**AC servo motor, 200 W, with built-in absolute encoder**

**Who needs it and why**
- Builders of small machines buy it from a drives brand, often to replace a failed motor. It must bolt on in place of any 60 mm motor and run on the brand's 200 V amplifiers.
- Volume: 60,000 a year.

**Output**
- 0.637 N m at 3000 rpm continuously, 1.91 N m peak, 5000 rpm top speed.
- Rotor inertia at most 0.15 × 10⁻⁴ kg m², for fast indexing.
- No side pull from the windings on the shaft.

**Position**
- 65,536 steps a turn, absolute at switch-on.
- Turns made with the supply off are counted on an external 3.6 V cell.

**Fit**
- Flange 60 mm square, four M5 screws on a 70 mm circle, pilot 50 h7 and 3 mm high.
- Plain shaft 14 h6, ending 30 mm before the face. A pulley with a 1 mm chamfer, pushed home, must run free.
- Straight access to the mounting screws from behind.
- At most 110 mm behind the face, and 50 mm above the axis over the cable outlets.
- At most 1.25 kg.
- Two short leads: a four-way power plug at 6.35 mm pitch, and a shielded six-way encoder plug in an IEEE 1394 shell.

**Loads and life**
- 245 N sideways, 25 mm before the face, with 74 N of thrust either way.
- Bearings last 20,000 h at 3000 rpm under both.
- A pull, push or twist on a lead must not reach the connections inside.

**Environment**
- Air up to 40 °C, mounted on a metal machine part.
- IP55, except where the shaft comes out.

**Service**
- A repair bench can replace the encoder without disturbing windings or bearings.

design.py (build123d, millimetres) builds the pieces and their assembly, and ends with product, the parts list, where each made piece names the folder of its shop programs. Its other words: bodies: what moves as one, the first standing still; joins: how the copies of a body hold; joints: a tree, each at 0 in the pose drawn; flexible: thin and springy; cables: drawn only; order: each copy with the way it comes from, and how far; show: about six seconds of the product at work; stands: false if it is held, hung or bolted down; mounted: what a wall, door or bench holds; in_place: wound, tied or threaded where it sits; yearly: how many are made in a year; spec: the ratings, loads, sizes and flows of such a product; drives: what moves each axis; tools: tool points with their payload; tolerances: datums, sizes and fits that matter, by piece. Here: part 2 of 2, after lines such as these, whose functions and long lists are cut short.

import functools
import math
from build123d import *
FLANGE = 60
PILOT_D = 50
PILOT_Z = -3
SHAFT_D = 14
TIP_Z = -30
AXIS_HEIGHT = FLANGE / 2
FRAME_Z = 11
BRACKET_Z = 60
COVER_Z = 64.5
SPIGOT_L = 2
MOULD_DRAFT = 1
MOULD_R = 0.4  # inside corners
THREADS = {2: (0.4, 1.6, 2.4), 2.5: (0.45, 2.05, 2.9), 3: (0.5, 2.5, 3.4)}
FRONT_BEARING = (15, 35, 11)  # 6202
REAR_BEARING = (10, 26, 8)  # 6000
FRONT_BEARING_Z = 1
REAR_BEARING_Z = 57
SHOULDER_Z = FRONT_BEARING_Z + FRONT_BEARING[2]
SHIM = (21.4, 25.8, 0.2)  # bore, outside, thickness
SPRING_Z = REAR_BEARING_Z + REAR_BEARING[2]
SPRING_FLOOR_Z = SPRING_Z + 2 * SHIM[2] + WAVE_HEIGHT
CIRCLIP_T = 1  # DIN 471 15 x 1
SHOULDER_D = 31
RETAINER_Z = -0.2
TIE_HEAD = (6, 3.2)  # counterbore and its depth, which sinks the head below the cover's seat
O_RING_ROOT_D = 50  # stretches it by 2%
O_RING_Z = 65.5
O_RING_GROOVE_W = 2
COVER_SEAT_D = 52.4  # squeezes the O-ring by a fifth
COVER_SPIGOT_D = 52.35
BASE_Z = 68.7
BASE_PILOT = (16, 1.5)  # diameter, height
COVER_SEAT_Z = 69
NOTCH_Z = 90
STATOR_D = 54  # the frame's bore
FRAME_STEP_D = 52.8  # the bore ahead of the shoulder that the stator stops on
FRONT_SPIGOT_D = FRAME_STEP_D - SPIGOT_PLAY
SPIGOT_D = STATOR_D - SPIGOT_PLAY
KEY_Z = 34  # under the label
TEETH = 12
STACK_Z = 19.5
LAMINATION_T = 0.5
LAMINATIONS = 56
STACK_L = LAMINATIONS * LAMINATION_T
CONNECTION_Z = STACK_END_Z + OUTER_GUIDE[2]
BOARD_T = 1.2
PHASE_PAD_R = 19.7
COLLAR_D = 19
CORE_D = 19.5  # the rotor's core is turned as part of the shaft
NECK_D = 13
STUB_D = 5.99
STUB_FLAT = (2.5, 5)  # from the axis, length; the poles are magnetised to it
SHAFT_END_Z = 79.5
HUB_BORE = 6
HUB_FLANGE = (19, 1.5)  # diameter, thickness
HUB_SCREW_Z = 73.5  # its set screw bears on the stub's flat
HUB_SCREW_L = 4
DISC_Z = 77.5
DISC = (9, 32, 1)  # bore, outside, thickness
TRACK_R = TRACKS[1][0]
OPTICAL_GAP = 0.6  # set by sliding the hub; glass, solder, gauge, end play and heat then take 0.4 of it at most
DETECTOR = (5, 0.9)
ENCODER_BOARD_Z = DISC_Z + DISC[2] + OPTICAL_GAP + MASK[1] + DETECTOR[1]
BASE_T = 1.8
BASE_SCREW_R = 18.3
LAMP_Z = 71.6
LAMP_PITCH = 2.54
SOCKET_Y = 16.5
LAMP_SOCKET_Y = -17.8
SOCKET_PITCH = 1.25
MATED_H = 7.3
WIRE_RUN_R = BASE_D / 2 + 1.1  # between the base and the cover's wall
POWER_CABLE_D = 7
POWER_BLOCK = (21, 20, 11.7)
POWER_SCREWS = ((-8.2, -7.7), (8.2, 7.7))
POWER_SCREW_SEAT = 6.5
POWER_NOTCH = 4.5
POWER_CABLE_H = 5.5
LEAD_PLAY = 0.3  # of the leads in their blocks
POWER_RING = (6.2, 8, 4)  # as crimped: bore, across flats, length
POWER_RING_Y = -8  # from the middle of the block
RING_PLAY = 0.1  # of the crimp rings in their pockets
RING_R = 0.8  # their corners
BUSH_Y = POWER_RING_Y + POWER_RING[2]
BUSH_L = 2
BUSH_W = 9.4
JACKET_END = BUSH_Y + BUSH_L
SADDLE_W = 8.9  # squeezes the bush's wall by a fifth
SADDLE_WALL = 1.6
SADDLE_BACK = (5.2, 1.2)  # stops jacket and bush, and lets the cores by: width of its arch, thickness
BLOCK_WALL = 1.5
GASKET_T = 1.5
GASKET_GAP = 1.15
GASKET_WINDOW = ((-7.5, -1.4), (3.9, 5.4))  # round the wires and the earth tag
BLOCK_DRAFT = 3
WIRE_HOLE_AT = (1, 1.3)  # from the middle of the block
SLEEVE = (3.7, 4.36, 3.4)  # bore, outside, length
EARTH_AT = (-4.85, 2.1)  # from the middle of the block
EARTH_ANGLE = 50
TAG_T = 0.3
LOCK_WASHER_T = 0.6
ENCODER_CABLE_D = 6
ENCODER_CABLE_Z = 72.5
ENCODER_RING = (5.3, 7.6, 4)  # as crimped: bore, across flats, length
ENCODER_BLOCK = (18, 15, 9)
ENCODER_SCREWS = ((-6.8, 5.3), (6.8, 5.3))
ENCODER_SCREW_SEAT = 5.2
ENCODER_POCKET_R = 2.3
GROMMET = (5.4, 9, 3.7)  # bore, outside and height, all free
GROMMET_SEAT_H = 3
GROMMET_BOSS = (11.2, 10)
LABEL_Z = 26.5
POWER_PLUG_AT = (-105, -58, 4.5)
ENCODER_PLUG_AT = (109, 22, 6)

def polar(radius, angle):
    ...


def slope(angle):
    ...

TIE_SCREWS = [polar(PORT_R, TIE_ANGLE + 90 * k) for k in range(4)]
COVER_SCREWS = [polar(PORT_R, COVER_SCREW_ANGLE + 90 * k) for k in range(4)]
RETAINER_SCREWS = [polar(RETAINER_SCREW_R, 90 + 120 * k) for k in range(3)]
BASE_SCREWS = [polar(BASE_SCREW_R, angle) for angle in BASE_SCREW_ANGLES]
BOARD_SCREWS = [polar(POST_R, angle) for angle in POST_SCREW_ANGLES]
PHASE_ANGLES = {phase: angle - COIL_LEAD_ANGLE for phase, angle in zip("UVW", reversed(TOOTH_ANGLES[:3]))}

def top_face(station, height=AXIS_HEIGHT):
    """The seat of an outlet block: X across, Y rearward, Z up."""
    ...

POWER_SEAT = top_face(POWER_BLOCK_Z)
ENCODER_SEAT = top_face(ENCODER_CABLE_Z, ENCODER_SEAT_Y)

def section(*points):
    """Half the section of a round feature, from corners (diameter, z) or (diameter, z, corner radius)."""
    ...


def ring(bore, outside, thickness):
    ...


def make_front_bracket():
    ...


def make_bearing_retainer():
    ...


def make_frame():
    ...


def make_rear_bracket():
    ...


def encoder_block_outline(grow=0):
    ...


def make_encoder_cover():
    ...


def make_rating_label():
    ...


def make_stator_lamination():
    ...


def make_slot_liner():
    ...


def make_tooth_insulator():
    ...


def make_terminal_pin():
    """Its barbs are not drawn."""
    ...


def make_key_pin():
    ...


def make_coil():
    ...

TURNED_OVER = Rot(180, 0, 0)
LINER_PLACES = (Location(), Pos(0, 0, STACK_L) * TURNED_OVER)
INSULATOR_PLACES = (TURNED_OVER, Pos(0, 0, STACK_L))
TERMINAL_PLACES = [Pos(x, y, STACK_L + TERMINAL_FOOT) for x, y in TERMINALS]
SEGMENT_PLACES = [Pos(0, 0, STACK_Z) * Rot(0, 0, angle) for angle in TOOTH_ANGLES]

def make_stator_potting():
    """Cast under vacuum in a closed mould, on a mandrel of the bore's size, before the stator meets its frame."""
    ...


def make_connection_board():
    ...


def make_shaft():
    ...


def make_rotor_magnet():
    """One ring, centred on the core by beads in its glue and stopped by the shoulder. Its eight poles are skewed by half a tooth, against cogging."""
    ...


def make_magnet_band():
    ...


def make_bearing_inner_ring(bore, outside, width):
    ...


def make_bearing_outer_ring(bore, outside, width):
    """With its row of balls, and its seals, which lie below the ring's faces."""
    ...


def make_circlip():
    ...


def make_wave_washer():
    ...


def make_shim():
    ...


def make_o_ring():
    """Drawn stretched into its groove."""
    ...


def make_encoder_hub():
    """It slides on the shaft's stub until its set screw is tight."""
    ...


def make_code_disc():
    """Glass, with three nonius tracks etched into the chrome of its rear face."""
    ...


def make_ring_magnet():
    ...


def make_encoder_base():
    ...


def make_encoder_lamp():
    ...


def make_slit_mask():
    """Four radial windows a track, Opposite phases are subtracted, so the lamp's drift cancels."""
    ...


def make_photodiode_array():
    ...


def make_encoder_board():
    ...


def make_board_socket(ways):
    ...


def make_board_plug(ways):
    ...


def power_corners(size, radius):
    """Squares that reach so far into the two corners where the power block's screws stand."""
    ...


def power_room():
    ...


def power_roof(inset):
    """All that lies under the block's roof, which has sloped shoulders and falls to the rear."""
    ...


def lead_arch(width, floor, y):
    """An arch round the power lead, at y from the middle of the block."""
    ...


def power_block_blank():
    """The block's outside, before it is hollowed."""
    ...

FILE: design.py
def power_saddle():
    """Behind the block's front wall: a pocket that holds the crimp ring by its flats and ends, then the seat that presses the bush."""
    _, flats, length = POWER_RING
    lean = 2 * POWER_CABLE_H * slope(MOULD_DRAFT / 2)
    with BuildPart() as saddle:
        with BuildSketch():
            with Locations((0, JACKET_END + SADDLE_BACK[1])):
                Rectangle(SADDLE_W + 2 * SADDLE_WALL, POWER_BLOCK[1] / 2, align=(Align.CENTER, Align.MAX))
        extrude(amount=POWER_BLOCK[2], taper=-MOULD_DRAFT)
        extrude(lead_arch(SADDLE_BACK[0], -1, 0), amount=-BUSH_Y, mode=Mode.SUBTRACT)
    with BuildPart() as seats:
        with BuildSketch():
            with Locations((0, POWER_RING_Y + length / 2)):
                Rectangle(flats + RING_PLAY + lean, length + RING_PLAY + lean)
        extrude(amount=POWER_CABLE_H + flats / 2 / math.cos(math.radians(30)), taper=MOULD_DRAFT / 2)
        with BuildSketch():
            with Locations((0, BUSH_Y + BUSH_L / 2)):
                Rectangle(2 * SADDLE_W, BUSH_L + lean)
        bush_room = extrude(amount=POWER_BLOCK[2], taper=MOULD_DRAFT / 2, mode=Mode.PRIVATE)
        add(bush_room & extrude(lead_arch(SADDLE_W, -1, 0), amount=POWER_BLOCK[1], mode=Mode.PRIVATE))
    return saddle.part, seats.part


def make_power_block():
    saddle, seats = power_saddle()
    with BuildPart() as hollow:
        extrude(power_room(), amount=POWER_BLOCK[2], taper=BLOCK_DRAFT)
        add(power_roof(BLOCK_WALL), mode=Mode.INTERSECT)
        fillet(hollow.edges() - hollow.edges().group_by(Axis.Z)[0], MOULD_R)
        add(saddle, mode=Mode.SUBTRACT)
    with BuildPart() as block:
        add(power_block_blank())
        add(hollow.part, mode=Mode.SUBTRACT)
        add(seats, mode=Mode.SUBTRACT)
        extrude(lead_arch(POWER_CABLE_D + LEAD_PLAY, 0, BUSH_Y - 1), amount=POWER_BLOCK[1] / 2, mode=Mode.SUBTRACT)
        with BuildSketch():
            with Locations(*POWER_SCREWS):
                Circle(THREADS[2][2] / 2)
        extrude(amount=POWER_SCREW_SEAT, taper=MOULD_DRAFT / 2, mode=Mode.SUBTRACT)
    return block.part


def make_power_gasket():
    """Drawn free: the block's rim squeezes it by nearly a quarter."""
    (x0, y0), (x1, y1) = GASKET_WINDOW
    with BuildPart() as gasket:
        with BuildSketch() as flat:
            Rectangle(POWER_BLOCK[0], POWER_BLOCK[1])
            add(power_corners(POWER_NOTCH - 0.1, 1.5), mode=Mode.SUBTRACT)
            fillet([v for v in flat.vertices() if abs(v.X) > POWER_BLOCK[0] / 2 - 0.1 or abs(v.Y) > POWER_BLOCK[1] / 2 - 0.1], 0.6)
            with Locations((x0, y0)):
                RectangleRounded(x1 - x0, y1 - y0, 3.15, align=Align.MIN, mode=Mode.SUBTRACT)
        extrude(amount=GASKET_T)
    return gasket.part


def make_power_bush():
    """Drawn free: the block's saddle squeezes it onto the lead."""
    with BuildPart() as bush:
        extrude(lead_arch(BUSH_W, GASKET_GAP, BUSH_Y), amount=-BUSH_L)
        with Locations(Location((0, BUSH_Y, POWER_CABLE_H), (90, 0, 0))):
            Hole(POWER_CABLE_D / 2, BUSH_L)
    return bush.part


def make_crimp_ring(bore, flats, length):
    """Drawn as the hexagon die leaves it, sunk into the jacket by a ninth of the lead's diameter. Its pocket takes pull, push and twist."""
    with BuildPart() as crimp:
        with BuildSketch() as hexagon:
            RegularPolygon(flats / 2, 6, major_radius=False)
            fillet(hexagon.vertices(), RING_R)
        extrude(amount=length)
        Hole(bore / 2)
    return crimp.part


def make_wire_sleeve():
    return ring(*SLEEVE)


ENCODER_ROOF_H = ENCODER_BLOCK[2] - BLOCK_WALL
ENCODER_ROOM = [(7.5, -4.7), (7.5, 1.8), (5.4, 1.8), (3.3, 3.9), (3.3, 7.5)]  # half of the hollow, round the screw's column


def encoder_block_blank():
    """The block's outside, before it is hollowed."""
    with BuildPart() as blank:
        extrude(encoder_block_outline(), amount=ENCODER_BLOCK[2], taper=MOULD_DRAFT)
        fillet(blank.edges().group_by(Axis.Z)[-1], 0.6)
        with BuildSketch(Plane.XY.offset(ENCODER_SCREW_SEAT)):
            with Locations(*[(math.copysign(abs(x) + 2, x), y) for x, y in ENCODER_SCREWS]):
                SlotCenterToCenter(4, 2 * ENCODER_POCKET_R)
        extrude(amount=ENCODER_BLOCK[2], taper=-MOULD_DRAFT, mode=Mode.SUBTRACT)
    return blank.part


def make_encoder_block():
    with BuildPart() as hollow:
        with BuildSketch():
            Polygon(*ENCODER_ROOM, *[(-x, y) for x, y in ENCODER_ROOM[::-1]], align=None)
        extrude(amount=ENCODER_ROOF_H, taper=MOULD_DRAFT / 2)
        fillet(hollow.edges() - hollow.edges().group_by(Axis.Z)[0], MOULD_R)
        with BuildSketch(Plane.XY.offset(GROMMET_SEAT_H)):  # a boss round the lead presses on the gasket
            Rectangle(*GROMMET_BOSS)
        extrude(amount=ENCODER_ROOF_H, taper=-MOULD_DRAFT, mode=Mode.SUBTRACT)
    with BuildPart() as block:
        add(encoder_block_blank())
        add(hollow.part, mode=Mode.SUBTRACT)
        with BuildSketch():
            with Locations(*ENCODER_SCREWS):
                Circle(THREADS[2][2] / 2)
        extrude(amount=ENCODER_SCREW_SEAT, taper=MOULD_DRAFT / 2, mode=Mode.SUBTRACT)
        with BuildSketch(Plane.XY.offset(GROMMET_SEAT_H + ENCODER_RING[2])):  # the crimp ring's pocket, which the gasket closes
            RegularPolygon((ENCODER_RING[1] + RING_PLAY) / 2, 6, major_radius=False)
        extrude(amount=-ENCODER_RING[2], taper=-MOULD_DRAFT / 2, mode=Mode.SUBTRACT)
        with BuildSketch(Plane.XY.offset(ENCODER_BLOCK[2])):
            Circle((ENCODER_CABLE_D + LEAD_PLAY) / 2)
        extrude(amount=GROMMET_SEAT_H - ENCODER_BLOCK[2], taper=-MOULD_DRAFT, mode=Mode.SUBTRACT)
    return block.part


def make_encoder_gasket():
    """Drawn free: it is stretched onto the lead by a tenth, and the block squeezes it onto the cover by a fifth."""
    bore, outside, height = GROMMET
    with BuildPart() as gasket:
        revolve(section((bore, 0), (outside, 0), (outside - 0.2, height), (bore, height)), Axis.Z)
    return gasket.part


TAG_BEND = 2.8  # from the screw to the bend
TAG_EYE = 5.2  # from the bend to the wire's eye
TAG_TAIL = Location((TAG_BEND, 0, TAG_T / 2), (0, -90, 0))


def make_earth_tag():
    with BuildPart() as tag:
        add(ring(2.7, 4.8, TAG_T))
        with Locations((TAG_BEND, 0)):
            Box(TAG_BEND - 1.5, 2.5, TAG_T, align=(Align.MAX, Align.CENTER, Align.MIN))
        with Locations(Location((TAG_BEND, 0, TAG_T / 2), (90, 0, 0))):
            Cylinder(TAG_T / 2, 2.5)
        with Locations(TAG_TAIL):
            Box(TAG_EYE, 2.5, TAG_T, align=(Align.MIN, Align.CENTER, Align.CENTER))
            with Locations((TAG_EYE, 0)):
                Cylinder(1.25, TAG_T)
                Cylinder(0.6, TAG_T, mode=Mode.SUBTRACT)
    return tag.part


def make_lock_washer():
    with BuildPart() as washer:
        add(ring(2.6, 5.1, LOCK_WASHER_T))
        Box(3, 0.3, LOCK_WASHER_T, align=(Align.MIN, Align.CENTER, Align.MIN), mode=Mode.SUBTRACT)
    return washer.part


def make_power_plug():
    """Universal MATE-N-LOK, 4 ways at 6.35, with its strain relief; the lead enters at z = 0."""
    with BuildPart() as plug:
        with BuildSketch():
            RectangleRounded(11, 9, 1.5)
        with BuildSketch(Plane.XY.offset(14)):
            RectangleRounded(27, 9, 1.5)
        loft()
        extrude(plug.faces().sort_by(Axis.Z)[-1], amount=13)
        Hole(POWER_CABLE_D / 2, 8)
        with BuildSketch(Plane.XY.offset(27)):
            with GridLocations(6.35, 0, 4, 1):
                Circle(2.6)
                Circle(1.9, mode=Mode.SUBTRACT)
                Circle(1.05)
            with Locations((-9.5, 2.9)):  # the key of way 1
                Rectangle(1.5, 1.4)
            with GridLocations(26, 0, 2, 1):  # latches
                Rectangle(1, 4)
        extrude(amount=13)
    return plug.part


def make_encoder_plug():
    """Six ways in an IEEE 1394 shell, which takes the shield; the lead enters at z = 0."""
    with BuildPart() as plug:
        with BuildSketch():
            RectangleRounded(10, 10, 3)
        with BuildSketch(Plane.XY.offset(10)):
            RectangleRounded(18.8, 12, 2)
        loft()
        extrude(plug.faces().sort_by(Axis.Z)[-1], amount=22)
        Hole(ENCODER_CABLE_D / 2, 8)
        with BuildSketch(Plane.XY.offset(32)) as shell:
            Rectangle(11, 5.4)
            chamfer(shell.vertices().group_by(Axis.X)[-1], 1.6)  # keyed end
            Rectangle(6.5, 2, mode=Mode.SUBTRACT)
        extrude(amount=8)
    return plug.part


# ---- Screws: the head bears on z = 0 ----


def shank(d, length):
    tip, lead = (0.76 * d, 0.12 * d) if d in THREADS else (0.2 * d, 0.8 * d)
    return (0, -length), (tip, -length), (d, lead - length), (d, 0)


def make_pan_screw(d, length):
    """ISO 7045, and the tapping screw of 2.2, with a cross recess."""
    head, height = {2: (4, 1.6), 2.2: (4.2, 1.8), 2.5: (5, 2.1), 3: (5.6, 2.4)}[d]
    with BuildPart() as screw:
        revolve(section(*shank(d, length), (head, 0), (head, height, 0.55 * height), (0, height)), Axis.Z)
        for turn in (0, 90):
            with BuildSketch(Plane.XZ.rotated((0, 0, turn))):
                Polygon((-0.3 * head, height), (-0.1 * head, 0.3 * height), (0.1 * head, 0.3 * height), (0.3 * head, height), align=None)
            extrude(amount=0.065 * head, both=True, mode=Mode.SUBTRACT)
    return screw.part


def make_set_screw(length):
    """ISO 4026, M3; its top is z = 0."""
    with BuildPart() as screw:
        revolve(section(*shank(3, length), (0, 0)), Axis.Z)
        with BuildSketch():
            RegularPolygon(1.5 / 2, 6, major_radius=False)
        extrude(amount=-1.6, mode=Mode.SUBTRACT)
    return screw.part


def make_cap_screw(length):
    """ISO 4762, M3."""
    with BuildPart() as screw:
        revolve(section(*shank(3, length), (5.5, 0), (5.5, 2.7), (5, 3), (0, 3)), Axis.Z)
        with BuildSketch(Plane.XY.offset(3)):
            RegularPolygon(2.5 / 2, 6, major_radius=False)
        extrude(amount=-1.6, mode=Mode.SUBTRACT)
    return screw.part


# The motor lies on its side, with the shaft toward -y
MOTOR = Plane((0, 0, AXIS_HEIGHT), x_dir=(-1, 0, 0), z_dir=(0, 1, 0)).location
POWER_OUTLET = MOTOR * POWER_SEAT.location
ENCODER_OUTLET = MOTOR * ENCODER_SEAT.location
EARTH = POWER_OUTLET * Pos(*EARTH_AT) * Rot(0, 0, EARTH_ANGLE)
BOARD_FACE_Z = ENCODER_BOARD_Z + BOARD_T
LAMP_SOCKET = MOTOR * Pos(0, LAMP_SOCKET_Y, BOARD_FACE_Z) * Rot(0, 0, 180)


def station(z, x=0, y=0):
    return MOTOR * Pos(x, y, z)


def on_table(place):
    return Plane(place, x_dir=(-1, 0, 0), z_dir=(0, 1, 0)).location


if __name__ == "__main__":
    lamination, terminal, shim = make_stator_lamination(), make_terminal_pin(), make_shim()
    retainer_screw, base_screw, board_screw = make_pan_screw(2.5, 8), make_pan_screw(2, 6), make_pan_screw(2.2, 6.5)
    power_screw, encoder_screw = make_pan_screw(2, 10), make_pan_screw(2, 8)
    tie_screw, cover_screw = make_cap_screw(55), make_cap_screw(30)
    segments = [MOTOR * place for place in SEGMENT_PLACES]
    assembly = Compound(children=[
        MOTOR * make_frame(),  # Frame-1
        MOTOR * make_front_bracket(),  # Front bracket-1
        MOTOR * make_bearing_retainer(),  # Bearing retainer-1
        MOTOR * make_rear_bracket(),  # Rear bracket-1
        MOTOR * make_encoder_cover(),  # Encoder cover-1
        MOTOR * top_face(LABEL_Z).location * make_rating_label(),  # Rating label-1
        *[segment * Pos(0, 0, k * LAMINATION_T) * lamination for segment in segments for k in range(LAMINATIONS)],  # Stator lamination
        *[segment * place * make_slot_liner() for segment in segments for place in LINER_PLACES],  # Slot liner
        *[segment * place * make_tooth_insulator() for segment in segments for place in INSULATOR_PLACES],  # Tooth insulator
        *[segment * place * terminal for segment in segments for place in TERMINAL_PLACES],  # Terminal pin
        *[segment * make_coil() for segment in segments],  # Stator coil
        MOTOR * make_stator_potting(),  # Stator potting-1
        MOTOR * top_face(KEY_Z).location * TURNED_OVER * make_key_pin(),  # Stator key pin-1
        station(CONNECTION_Z) * make_connection_board(),  # Connection board-1
        MOTOR * make_shaft(),  # Shaft-1
        station(STACK_Z) * make_rotor_magnet(),  # Rotor magnet-1
        station(STACK_Z) * make_magnet_band(),  # Magnet band-1
        station(FRONT_BEARING_Z) * make_bearing_inner_ring(*FRONT_BEARING),  # Front bearing inner ring-1
        station(FRONT_BEARING_Z) * make_bearing_outer_ring(*FRONT_BEARING),  # Front bearing outer ring-1
        station(REAR_BEARING_Z) * make_bearing_inner_ring(*REAR_BEARING),  # Rear bearing inner ring-1
        station(REAR_BEARING_Z) * make_bearing_outer_ring(*REAR_BEARING),  # Rear bearing outer ring-1
        station(FRONT_BEARING_Z - CIRCLIP_T) * make_circlip(),  # Circlip-1
        *[station(z) * shim for z in (SPRING_Z, SPRING_FLOOR_Z - SHIM[2])],  # Shim
        station(SPRING_Z + SHIM[2]) * make_wave_washer(),  # Wave washer-1
        station(O_RING_Z + O_RING_GROOVE_W / 2) * make_o_ring(),  # Cover O-ring-1
        station(BASE_Z) * make_encoder_base(),  # Encoder base-1
        station(LAMP_Z, 0, -TRACK_R) * make_encoder_lamp(),  # Encoder lamp-1
        MOTOR * make_encoder_hub(),  # Encoder hub-1
        station(DISC_Z) * make_code_disc(),  # Code disc-1
        station(DISC_Z + DISC[2]) * make_ring_magnet(),  # Turn-count magnet-1
        station(DISC_Z + DISC[2] + OPTICAL_GAP, 0, -TRACK_R) * make_slit_mask(),  # Slit mask-1
        station(ENCODER_BOARD_Z - DETECTOR[1], 0, -TRACK_R) * make_photodiode_array(),  # Photodiode array-1
        station(ENCODER_BOARD_Z) * make_encoder_board(),  # Encoder board-1
        station(BOARD_FACE_Z, 0, SOCKET_Y) * make_board_socket(6),  # Board socket-1
        station(BOARD_FACE_Z, 0, SOCKET_Y) * make_board_plug(6),  # Board plug-1
        LAMP_SOCKET * make_board_socket(2),  # Lamp socket-1
        LAMP_SOCKET * make_board_plug(2),  # Lamp plug-1
        POWER_OUTLET * make_power_block(),  # Power outlet block-1
        POWER_OUTLET * make_power_gasket(),  # Power outlet gasket-1
        POWER_OUTLET * make_power_bush(),  # Power lead bush-1
        POWER_OUTLET * Pos(0, POWER_RING_Y, POWER_CABLE_H) * Rot(-90, 0, 90) * make_crimp_ring(*POWER_RING),  # Power lead crimp ring-1
        POWER_OUTLET * Pos(*WIRE_HOLE_AT, -SLEEVE[2]) * make_wire_sleeve(),  # Wire sleeve-1
        ENCODER_OUTLET * make_encoder_block(),  # Encoder outlet block-1
        ENCODER_OUTLET * make_encoder_gasket(),  # Encoder outlet gasket-1
        ENCODER_OUTLET * Pos(0, 0, GROMMET_SEAT_H) * make_crimp_ring(*ENCODER_RING),  # Encoder lead crimp ring-1
        EARTH * make_earth_tag(),  # Earth tag-1
        EARTH * Pos(0, 0, TAG_T) * make_lock_washer(),  # Earth lock washer-1
        EARTH * Pos(0, 0, TAG_T + LOCK_WASHER_T) * make_pan_screw(2.5, 4),  # Earth screw-1
        on_table(POWER_PLUG_AT) * make_power_plug(),  # Power plug-1
        on_table(ENCODER_PLUG_AT) * make_encoder_plug(),  # Encoder plug-1
        *[station(RETAINER_Z, *at) * TURNED_OVER * retainer_screw for at in RETAINER_SCREWS],  # Retainer screw, thread lock
        *[station(COVER_Z - TIE_HEAD[1], *at) * tie_screw for at in TIE_SCREWS],  # Tie screw, thread lock
        *[station(NOTCH_Z, *at) * cover_screw for at in COVER_SCREWS],  # Cover screw, thread lock
        *[station(BASE_Z + BASE_T, *at) * base_screw for at in BASE_SCREWS],  # Base screw, thread lock
        *[station(BOARD_FACE_Z, *at) * board_screw for at in BOARD_SCREWS],  # Board screw
        station(HUB_SCREW_Z, STUB_FLAT[0] + HUB_SCREW_L) * Rot(0, 90, 0) * make_set_screw(HUB_SCREW_L),  # Hub screw, thread lock-1
        *[POWER_OUTLET * Pos(*at, POWER_SCREW_SEAT) * power_screw for at in POWER_SCREWS],  # Power block screw, thread lock
        *[ENCODER_OUTLET * Pos(*at, ENCODER_SCREW_SEAT) * encoder_screw for at in ENCODER_SCREWS],  # Encoder block screw, thread lock
    ])


def copies(piece, count, first=1):
    return [f"{piece}-{k}" for k in range(first, first + count)]


def at(place, x=0, y=0, z=0):
    return tuple(round(v, 3) for v in (place * Pos(x, y, z)).position)


def cable(d, finish, *points):
    """A cable on the fixed body, through points (place, direction) or (place,)."""
    return {"d": d, "finish": finish, "through": [["stator", *point] for point in points]}


FORWARD, REARWARD, UPWARD, DOWNWARD = (0, -1, 0), (0, 1, 0), (0, 0, 1), (0, 0, -1)
STACKS = [copies("Stator lamination", LAMINATIONS, 1 + k * LAMINATIONS) for k in range(TEETH)]
LINERS = [copies("Slot liner", 2, 1 + 2 * k) for k in range(TEETH)]
INSULATORS = [copies("Tooth insulator", 2, 1 + 2 * k) for k in range(TEETH)]
COILS = copies("Stator coil", TEETH)
PINS = [copies("Terminal pin", 2, 1 + 2 * k) for k in range(TEETH)]


def put(pieces, way=None, travel=None):
    step = {"put": [pieces] if isinstance(pieces, str) else pieces}
    return step | {"from": way, "travel": travel} if way else step


def outward(angle):
    x, y = polar(1, angle)
    return -x, 0, y


def segment_steps(k):
    """One segment leaves the die as an interlocked stack; it is lined, capped and wound, and its coil's ends are dip-soldered."""
    return [
        put(STACKS[k][0]),
        *[put(lamination, REARWARD, 2) for lamination in STACKS[k][1:]],
        put(LINERS[k], REARWARD, 32),
        put(INSULATORS[k][0], FORWARD, 5),
        put(INSULATORS[k][1], REARWARD, 5),
        put(PINS[k], REARWARD, 5),
        {"put": [COILS[k]], "in_place": "wound"},
    ]


# The way of the power lead, from inside its block to its plug
POWER_WAY = [(at(POWER_OUTLET, 0, JACKET_END, POWER_CABLE_H), FORWARD), ((0, 44, 65.7), (0, -1, 0.12)), ((0, 33.6, 70), (0, -1, 0.72)),
             ((0, 20, 82.3), (0, -1, 1.05)), ((0, 9.8, 93.8), (0, -1, 1.12)), ((-16, -36, 118), (-0.6, -1, 0)), ((-60, -84, 88), (-0.8, -0.6, -1)),
             ((-93, -94, 33), (-0.4, 0.25, -1)), (POWER_PLUG_AT, REARWARD), (at(on_table(POWER_PLUG_AT), z=7.5), REARWARD)]


def power_core(across, up, finish, *inside):
    """From the plug, within the power lead's jacket, and on through the points inside the motor."""
    jacket = [((x + across, y, z + up), tuple(-v for v in way)) for (x, y, z), way in reversed(POWER_WAY)]
    return cable(1.4, finish, *jacket, *inside)


def phase_core(phase, across, up, behind, finish):
    """It drops through the frame's sleeve, and runs behind the connection board to its pad."""
    x, y = polar(PHASE_PAD_R, PHASE_ANGLES[phase])
    sleeve = POWER_OUTLET * Pos(WIRE_HOLE_AT[0] + across, WIRE_HOLE_AT[1] + behind)
    return power_core(across, up, finish, (at(sleeve), DOWNWARD), (at(sleeve, z=-SLEEVE[2]), DOWNWARD),
                      (at(MOTOR, x, y, CONNECTION_Z + BOARD_T + 0.7), (-x / 5, -0.5, -1)))


def earth_core():
    """It lies in a loop, so it is the last core that a pull could reach."""
    return power_core(0, 1.5, "#7fb52a plastic", (at(POWER_OUTLET, 2.6, 2.6, 7.6), (0.25, 1, 0)), (at(POWER_OUTLET, 0.4, 6.6, 6.8), (-1, 0.15, -0.3)),
                      (at(EARTH * TAG_TAIL, TAG_EYE, 0, -0.3), (-0.7, -0.7, -0.2)))


def encoder_core(way, finish):
    """From the encoder lead's jacket, along the cover's wall, to its way of the board's plug."""
    x, run = (way - 2.5) * SOCKET_PITCH, WIRE_RUN_R
    return cable(0.8, finish, (at(MOTOR, 0.68 * x, run + 2.7, ENCODER_CABLE_Z), DOWNWARD), (at(MOTOR, 0.68 * x, run, ENCODER_CABLE_Z + 2.7), REARWARD),
                 (at(MOTOR, x, run, BOARD_FACE_Z + MATED_H), REARWARD),
                 (at(MOTOR, x, (run + SOCKET_Y) / 2, BOARD_FACE_Z + MATED_H + (run - SOCKET_Y) / 2), DOWNWARD),
                 (at(MOTOR, x, SOCKET_Y, BOARD_FACE_Z + MATED_H), FORWARD))


def lamp_wire(side, finish):
    """From the lamp's pin, out under the base, along the cover's wall, to its way of the lamp's plug."""
    x, way, low, top = side * LAMP_PITCH / 2, side * SOCKET_PITCH / 2, LAMP_Z - 1.8, BOARD_FACE_Z + MATED_H
    return cable(0.6, finish, (at(MOTOR, x, -TRACK_R, low), DOWNWARD), (at(MOTOR, x, 1.9 - WIRE_RUN_R, low), DOWNWARD),
                 (at(MOTOR, x, -WIRE_RUN_R, low + 1.9), REARWARD), (at(MOTOR, way, -WIRE_RUN_R, top), REARWARD),
                 (at(MOTOR, way, (LAMP_SOCKET_Y - WIRE_RUN_R) / 2, top + (WIRE_RUN_R + LAMP_SOCKET_Y) / 2), UPWARD),
                 (at(MOTOR, way, LAMP_SOCKET_Y, top), FORWARD))


def fit(d, z, size, position=None, ra=0.8):
    """A round face on the axis, with its tolerance."""
    return {"at": [d / 2, 0, z], "size": size, "ra": ra} | ({"position": position} if position else {})


def level(r, z, within=0.05):
    """A face square to the axis, with the tolerance of its station."""
    return {"at": [0, -r, z], "place": within}


def made(folder, material, finish):
    return {"folder": folder, "material": material, "finish": finish}


def bought(name, material, finish, grams):
    return {"bought": name, "material": material, "finish": finish, "grams": grams}


product = {
    "name": "AC servo motor, 200 W, 60 mm flange",
    "yearly": 60000,
    "pieces": {
        "Frame": made("frame", "aluminium 6063-T6", "gloss black paint"),
        "Front bracket": made("front_bracket", "aluminium A380", "aluminium"),  # bright as turned; its sides are painted black
        "Bearing retainer": made("bearing_retainer", "aluminium A380", "black paint"),
        "Rear bracket": made("rear_bracket", "aluminium A380", "gloss black paint"),
        "Encoder cover": made("encoder_cover", "aluminium A380", "gloss black paint"),
        "Rating label": made("rating_label", "PET", "#d8dde2 plastic"),
        "Stator lamination": made("stator_lamination", "electrical steel M400-50A", "steel"),
        "Slot liner": made("slot_liner", "PET", "white plastic"),
        "Tooth insulator": made("tooth_insulator", "PBT-GF30 V0", "#e8e2cf plastic"),
        "Connection board": made("connection_board", "FR4", "green plastic"),
        "Shaft": made("shaft", "steel C45", "bright steel"),
        "Encoder base": made("encoder_base", "PPS-GF40", "black plastic"),
        "Encoder hub": made("encoder_hub", "aluminium 6061-T6", "aluminium"),
        "Encoder board": made("encoder_board", "FR4", "green plastic"),
        "Power outlet block": made("power_outlet_block", "PBT-GF30 V0", "black plastic"),
        "Power outlet gasket": made("power_outlet_gasket", "rubber NBR", "black rubber"),
        "Power lead bush": made("power_lead_bush", "rubber NBR", "black rubber"),
        "Encoder outlet block": made("encoder_outlet_block", "PBT-GF30 V0", "black plastic"),
        "Encoder outlet gasket": made("encoder_outlet_gasket", "rubber NBR", "black rubber"),
        "Stator coil": bought("enamelled copper wire 0.45 mm, grade 2, class F, 72 turns", "copper", "copper", 8.1),
        "Terminal pin": bought("barbed bobbin terminal pin 0.8 x 6.4", "brass, tinned", "tinned", 0.03),
        "Stator key pin": {"bought": "ISO2338 2.5x4"},
        "Stator potting": bought("epoxy potting resin, class F", "epoxy resin", "clear", 25),
        "Rotor magnet": bought("radially oriented neodymium ring magnet N42SH, 25.1 x 19.7 x 28, 8 poles", "neodymium magnet", "nickel", 39.9),
        "Magnet band": bought("glass-fibre banding tape with epoxy, 0.15 mm", "glass fibre", "#d9d2a6 plastic", 0.6),
        "Front bearing inner ring": {"bought": "BEARING 6202"},
        "Front bearing outer ring": {"bought": "BEARING 6202"},
        "Rear bearing inner ring": {"bought": "BEARING 6000"},
        "Rear bearing outer ring": {"bought": "BEARING 6000"},
        "Circlip": bought("shaft circlip DIN 471 15 x 1, groove 14.3 x 1.1", "spring steel", "blackened spring steel", 0.72),
        "Shim": bought("bearing shim ring 21.4 x 25.8 x 0.2", "spring steel", "bright steel", 0.26),
        "Wave washer": bought("wave spring washer for bearing 6000, 25.6 x 21.4 x 0.3, 40 N", "spring steel", "bright steel", 0.37) | {"flexible": True},
        "Cover O-ring": {"bought": "ORING 49x1.5", "material": "rubber NBR"},
        "Encoder lamp": bought("infrared LED with collimating lens, TO-46, 870 nm, 20 mA, 0.03 W", "steel and glass", "nickel", 0.3),
        "Code disc": bought("encoder code disc, chrome on glass, 32 x 9 x 1, nonius 128/127/120", "glass", "chrome", 1.8),
        "Turn-count magnet": bought("ring magnet 14 x 9 x 1.5, magnetised across, samarium cobalt", "samarium cobalt magnet", "nickel", 1.1),
        "Slit mask": bought("encoder reticle, chrome on glass, 3 tracks x 4 phases, 4.6 x 4.6 x 1.1", "glass", "clear", 0.06),
        "Photodiode array": bought("photodiode array, 3 tracks x 4 phases, with differential amplifiers, optical QFN 5 x 5, 3.3 V",
                                   "epoxy resin", "black plastic", 0.07),
        "Board socket": bought("JST GH header BM06B-GHS-TBT, 6 ways, 1 A", "PA6", "white plastic", 0.2),
        "Board plug": bought("JST GH housing GHR-06V-S with crimp contacts, 6 ways, 1 A", "PBT-GF30", "white plastic", 0.2),
        "Lamp socket": bought("JST GH header BM02B-GHS-TBT, 2 ways, 1 A", "PA6", "white plastic", 0.1),
        "Lamp plug": bought("JST GH housing GHR-02V-S with crimp contacts, 2 ways, 1 A", "PBT-GF30", "white plastic", 0.08),
        "Wire sleeve": bought("silicone-coated glass-fibre insulating sleeve, 3.7 x 4.4", "silicone", "white rubber", 0.02),
        "Power lead crimp ring": bought("hexagon crimp ring for 7 mm cable, 8 across flats, 4 long", "brass, tinned", "tinned", 0.85),
        "Encoder lead crimp ring": bought("hexagon crimp ring for 6 mm cable, 7.6 across flats, 4 long", "brass, tinned", "tinned", 0.95),
        "Earth tag": bought("solder tag M2.5, tail bent upright", "brass, tinned", "tinned", 0.08),
        "Earth lock washer": bought("spring lock washer M2.5, DIN 127 B, 2.6 x 5.1 x 0.6", "spring steel", "zinc steel", 0.07),
        "Power plug": bought("Universal MATE-N-LOK plug, 4 ways, 600 V 15 A, with strain relief", "PA6", "white plastic", 7),
        "Encoder plug": bought("shielded encoder plug, IEEE 1394 shell, 6 ways", "PBT-GF30", "black plastic", 10),
        "Earth screw": {"bought": "ISO7045 M2.5x4"},
        "Retainer screw, thread lock": {"bought": "ISO7045 M2.5x8", "finish": "blackened steel"},
        "Tie screw, thread lock": {"bought": "ISO4762 M3x55"},
        "Cover screw, thread lock": {"bought": "ISO4762 M3x30", "finish": "blackened steel"},
        "Base screw, thread lock": {"bought": "ISO7045 M2x6"},
        "Board screw": {"bought": "TAPPING 2.2x6.5"},
        "Hub screw, thread lock": {"bought": "ISO4026 M3x4"},
        "Power block screw, thread lock": {"bought": "ISO7045 M2x10", "finish": "blackened steel"},
        "Encoder block screw, thread lock": {"bought": "ISO7045 M2x8", "finish": "zinc steel"},
    },
    "bodies": {
        "stator": ["Frame-1"],
        "rotor": ["Shaft-1", "Rotor magnet-1", "Magnet band-1", "Front bearing inner ring-1", "Rear bearing inner ring-1", "Circlip-1",
                  "Encoder hub-1", "Hub screw, thread lock-1", "Code disc-1", "Turn-count magnet-1"],
    },
    "joins": [
        *[[lower, upper, "press"] for stack in STACKS for lower, upper in zip(stack, stack[1:])],
        # Stacks and resin are one stator, which is shrunk into the heated frame over its whole length
        ["Stator potting-1", "Frame-1", "press"],
        ["Stator key pin-1", "Frame-1", "press"],
        *[[stack[0], "Stator potting-1", "glue"] for stack in STACKS],
        *[[coil, "Stator potting-1", "glue"] for coil in COILS],
        *[[terminal, INSULATORS[k][1], "press"] for k in range(TEETH) for terminal in PINS[k]],
        *[[terminal, other, "solder"] for k in range(TEETH) for terminal in PINS[k] for other in (COILS[k], "Connection board-1")],
        ["Rotor magnet-1", "Shaft-1", "glue"],  # flexible one-part epoxy with spacer beads, cured at 130 C, as the band is after it
        ["Rotor magnet-1", "Magnet band-1", "glue"],
        ["Front bearing inner ring-1", "Shaft-1", "press"],
        ["Rear bearing inner ring-1", "Shaft-1", "press"],
        ["Circlip-1", "Shaft-1", "snap"],
        ["Code disc-1", "Encoder hub-1", "glue"],  # soft UV-curing acrylate, which lets the aluminium grow under the glass
        ["Turn-count magnet-1", "Encoder hub-1", "glue"],  # the same soft acrylate
        ["Encoder lamp-1", "Encoder base-1", "glue"],
        ["Slit mask-1", "Photodiode array-1", "glue"],
        ["Photodiode array-1", "Encoder board-1", "solder"],
        ["Board socket-1", "Encoder board-1", "solder"],
        ["Board plug-1", "Board socket-1", "press"],  # its contacts grip, and a latch that is not drawn locks it
        ["Lamp socket-1", "Encoder board-1", "solder"],
        ["Lamp plug-1", "Lamp socket-1", "press"],  # likewise
        ["Wire sleeve-1", "Frame-1", "glue"],
        ["Rating label-1", "Frame-1", "glue"],
    ],
    "joints": [{"name": "shaft", "type": "hinge", "on": "stator", "moves": "rotor", "at": at(MOTOR), "axis": FORWARD}],
    # 4 x 72 turns a phase give 0.33 N m/A when warm: 2.1 A rated, 6.5 A peak; 3000 rpm rated, 5000 rpm at most
    "drives": [{"joint": "shaft", "by": ["Stator potting-1", "Magnet band-1"], "rated": 0.637, "peak": 1.91, "speed": 30000, "brake": False}],
    "tools": [{"on": "Shaft-1", "at": at(MOTOR, z=TIP_Z + 5), "payload_kg": 25}],  # the rated side load of 245 N, as a weight

    # Supply rails, all from the servo amplifier in its cabinet, whose stop button opens the contactor ahead of the bridge:
    #   the motor has no fuse of its own: the cabinet's breaker and the amplifier's overload trip protect it
    #   200 V three-phase, 2.1 A rated, 6.5 A peak: bridge > power plug 1 to 3 > power lead U, V, W > connection board > twelve coils in star
    #   earth: power plug 4 > power lead > earth tag on the frame
    #   5 V, 60 mA: encoder plug 1 and 2 > encoder lead > board plug > regulators > all chips, and the lamp through its plug
    #   3.6 V cell, 20 uA: encoder plug 3 and 4 > resistor and diode > micropower regulator > microcontroller and the two turn sensors
    #   position: line driver > encoder plug 5 and 6 > the amplifier's serial input
    # The encoder lead's six cores are drawn only where they are out of its jacket, and its shield is not drawn
    "cables": [
        cable(POWER_CABLE_D, "black rubber", *POWER_WAY),
        phase_core("U", 0.8, 0, 0.6, "red plastic"),
        phase_core("V", 0, -1.3, -0.7, "white plastic"),
        phase_core("W", -0.8, 0, 0.6, "blue plastic"),
        earth_core(),
        cable(ENCODER_CABLE_D, "black rubber", (at(ENCODER_OUTLET, z=-3.3), UPWARD), (at(ENCODER_OUTLET, z=5), UPWARD), ((0, 67.6, 76.8), (0, -0.8, 1)),
              ((0, 54.3, 89.6), (0, -1, 0.78)), ((0, 46, 95.4), (0, -1, 0.68)), ((24, 4, 117), (1, -0.7, 0.1)), ((85, -14, 93), (1, -0.1, -0.9)),
              ((109, -10, 36), (0.1, 0.3, -1)), (ENCODER_PLUG_AT, REARWARD)),
        *[encoder_core(way, f"{colour} plastic") for way, colour in enumerate(("red", "black", "orange", "white", "blue", "grey"))],
        lamp_wire(1, "red plastic"),
        lamp_wire(-1, "black plastic"),
    ],
    # Blocks, gaskets, bush and crimp rings hang on the leads beforehand; they are listed where they come to their seats
    "order": [
        *[{"group": f"segment {k + 1}", "steps": segment_steps(k)} for k in range(TEETH)],
        {"group": "stator", "steps": [
            put("@segment 1"),
            *[put(f"@segment {k + 1}", REARWARD, 42) for k in range(1, TEETH)],
            {"put": ["Stator potting-1"], "in_place": "poured"},  # in its mould, whose lid leaves the pins bare
            put("Connection board-1", REARWARD, 5),
        ]},
        {"group": "rotor", "steps": [
            put("Shaft-1"),
            put("Rotor magnet-1", REARWARD, 62),
            {"put": ["Magnet band-1"], "in_place": "wound"},  # then the rotor is magnetised, and balanced in two planes to G2.5
            put(["Front bearing inner ring-1", "Front bearing outer ring-1"], FORWARD, 45),
            put("Circlip-1", FORWARD, 32),
            put(["Rear bearing inner ring-1", "Rear bearing outer ring-1"], REARWARD, 22),
        ]},
        {"group": "rear end", "steps": [
            put("Rear bracket-1"),
            put("Shim-2", FORWARD, 12),
            put("Wave washer-1", FORWARD, 12),
            put("Shim-1", FORWARD, 12),
        ]},
        {"group": "lamp holder", "steps": [put("Encoder base-1"), put("Encoder lamp-1", FORWARD, 10)]},
        {"group": "board", "steps": [
            put("Encoder board-1"),
            put("Photodiode array-1", FORWARD, 5),
            put("Slit mask-1", FORWARD, 5),
            put(["Board socket-1", "Lamp socket-1"], REARWARD, 5),
        ]},
        put("Frame-1"),
        put("Stator key pin-1", UPWARD, 6),  # pressed flush
        put("@stator", REARWARD, 50),  # into the frame at 160 C, along the key pin and onto the shoulder
        put("Front bracket-1", FORWARD, 10),  # both ends of the frame are wetted with a sealant that is not drawn
        put("@rotor", FORWARD, 85),
        put("Bearing retainer-1", FORWARD, 35),
        put(copies("Retainer screw, thread lock", 3), FORWARD, 12),  # to 0.15 N m
        put("Wire sleeve-1", UPWARD, 6),  # the power lead's cores pass through it, are soldered to their pads, and are fixed in it with silicone
        put("@rear end", REARWARD, 25),
        put(copies("Tie screw, thread lock", 4), REARWARD, 60),  # crosswise, to 0.6 N m
        put("Power outlet gasket-1", UPWARD, 12),
        put("Earth tag-1", UPWARD, 5),
        put("Earth lock washer-1", UPWARD, 5),
        put("Earth screw-1", UPWARD, 8),
        put("Power lead bush-1", UPWARD, 12),
        put("Power lead crimp ring-1", UPWARD, 12),
        put("Power outlet block-1", UPWARD, 14),
        put(copies("Power block screw, thread lock", 2), UPWARD, 18),
        put("@lamp holder", REARWARD, 12),
        put(copies("Base screw, thread lock", 2), REARWARD, 20),
        put("Encoder hub-1", REARWARD, 15),  # held by a gauge that stands on the base's posts, which sets the optical gap
        put("Hub screw, thread lock-1", outward(0), 25),  # through the base's window, to 0.5 N m
        put("Code disc-1", REARWARD, 8),  # centred on the turning shaft before its glue is cured
        put("Turn-count magnet-1", REARWARD, 8),
        put("@board", REARWARD, 8),
        put(copies("Board screw", 2), REARWARD, 10),
        put("Lamp plug-1", REARWARD, 6),
        put("Board plug-1", REARWARD, 6),  # the lead is pushed through the cover, and drawn back as that goes on
        put("Cover O-ring-1", REARWARD, 28),  # with silicone grease, so that the cover goes on and off by hand
        put("Encoder cover-1", REARWARD, 30),
        put(copies("Cover screw, thread lock", 4), REARWARD, 40),
        put("Encoder outlet gasket-1", UPWARD, 12),
        put("Encoder lead crimp ring-1", UPWARD, 6),
        put("Encoder outlet block-1", UPWARD, 14),
        put(copies("Encoder block screw, thread lock", 2), UPWARD, 18),
        # At the last test direct current locks the rotor on a pole, and the encoder stores that zero, and the turn magnet's, in its EEPROM
        put(["Power plug-1", "Encoder plug-1"], REARWARD, 15),
        put("Rating label-1", UPWARD, 5),
    ],
    "show": [
        {"move": {"shaft": 90}, "seconds": 0.6},
        {"move": {"shaft": 180}, "seconds": 0.6},
        {"move": {"shaft": 1440}, "seconds": 2.4},
        {"move": {"shaft": 0}, "seconds": 2.4},
    ],
    "tolerances": {
        "Shaft": {"general": "ISO 2768-mK", "datums": [[COLLAR_D / 2 - 1, 0, SHOULDER_Z], [FRONT_BEARING[0] / 2, 0, SHOULDER_Z / 2]], "features": [
            fit(SHAFT_D, TIP_Z / 2, "h6", 0.02, 0.4),
            fit(FRONT_BEARING[0], SHOULDER_Z / 2, [0, 0.009], None, 0.4),  # k5, whose lower limit is +0.001
            fit(REAR_BEARING[0], SPRING_Z - 2, [0, 0.007], 0.01, 0.4),  # k5 likewise
            fit(CORE_D, STACK_Z + STACK_L / 2, "h7", 0.02),
            fit(STUB_D, SHAFT_END_Z - 2, "h6", 0.01, 0.4),
            level(NECK_D / 2 - 0.8, REAR_BEARING_Z),
        ]},
        "Front bracket": {"general": "ISO 2768-mK", "datums": [[0, FLANGE / 2 - 2, 0], [PILOT_D / 2, 0, PILOT_Z / 2]], "features": [
            fit(PILOT_D, PILOT_Z / 2, "h7"),
            fit(FRONT_BEARING[1], SHOULDER_Z / 2, "H7", 0.025),
            fit(FRONT_SPIGOT_D, FRAME_Z + SPIGOT_L / 2, "h6", 0.03, 1.6),
            level(FLANGE / 2 - 2, FRAME_Z),
            level(SHOULDER_D / 2 + 1, SHOULDER_Z),
        ]},
        "Frame": {"general": "ISO 2768-mK", "datums": [[0, 2 - FLANGE / 2, FRAME_Z], [STATOR_D / 2, 0, KEY_Z]], "features": [
            fit(STATOR_D, KEY_Z, "H6", None, 1.6),
            fit(FRAME_STEP_D, FRAME_Z + SPIGOT_L, "H6", 0.025, 1.6),
            level(FRAME_STEP_D / 2 + 0.3, STACK_Z, 0.1),
            level(FLANGE / 2 - 2, BRACKET_Z),
        ]},
        "Rear bracket": {"general": "ISO 2768-mK", "datums": [[0, 2 - FLANGE / 2, BRACKET_Z], [SPIGOT_D / 2, 0, BRACKET_Z - SPIGOT_L / 2]], "features": [
            fit(SPIGOT_D, BRACKET_Z - SPIGOT_L / 2, "h6", None, 1.6),
            fit(REAR_BEARING[1], SPRING_Z - 2, "H7", 0.02),
            fit(BASE_PILOT[0], BASE_Z + BASE_PILOT[1] / 2, "h7", 0.03, 1.6),
            fit(COVER_SPIGOT_D, (COVER_Z + O_RING_Z) / 2, "h8", None, 1.6),
            fit(O_RING_ROOT_D, O_RING_Z + O_RING_GROOVE_W / 2, "h9", None, 1.6),
            level(REAR_BEARING[1] / 2 - 2, SPRING_FLOOR_Z),
            level(BASE_SCREW_R, BASE_Z),
        ]},
        "Encoder cover": {"general": "ISO 2768-mK", "datums": [[0, 2 - FLANGE / 2, COVER_Z], [COVER_SEAT_D / 2, 0, COVER_SEAT_Z - 1]], "features": [
            fit(COVER_SEAT_D, COVER_SEAT_Z - 1, "H8", None, 1.6),
        ]},
        "Encoder hub": {"general": "ISO 2768-fH", "datums": [[HUB_FLANGE[0] / 2 - 2, 0, DISC_Z], [HUB_BORE / 2, 0, DISC_Z]], "features": [
            fit(HUB_BORE, DISC_Z, "H7"),
        ]},
    },
    "stands": False,
    "mounted": ["Front bracket-1"],
    "spec": {
        "grams": 1100, "volts": 200, "watts": 200, "rpm": 5000, "ambient": 40,
        "ip": 55,  # everywhere but at the shaft, which has no oil seal
        "mates": [["Front bracket-1", "PCD 70"]],
        "loads": [
            {"on": "Shaft-1", "newtons": 245, "way": DOWNWARD, "at": at(MOTOR, z=TIP_Z + 5)},
            {"on": "Shaft-1", "newtons": 74, "way": REARWARD, "at": at(MOTOR, z=TIP_Z)},
            {"joint": "shaft", "newton_metres": 1.91},
        ],
    },
}
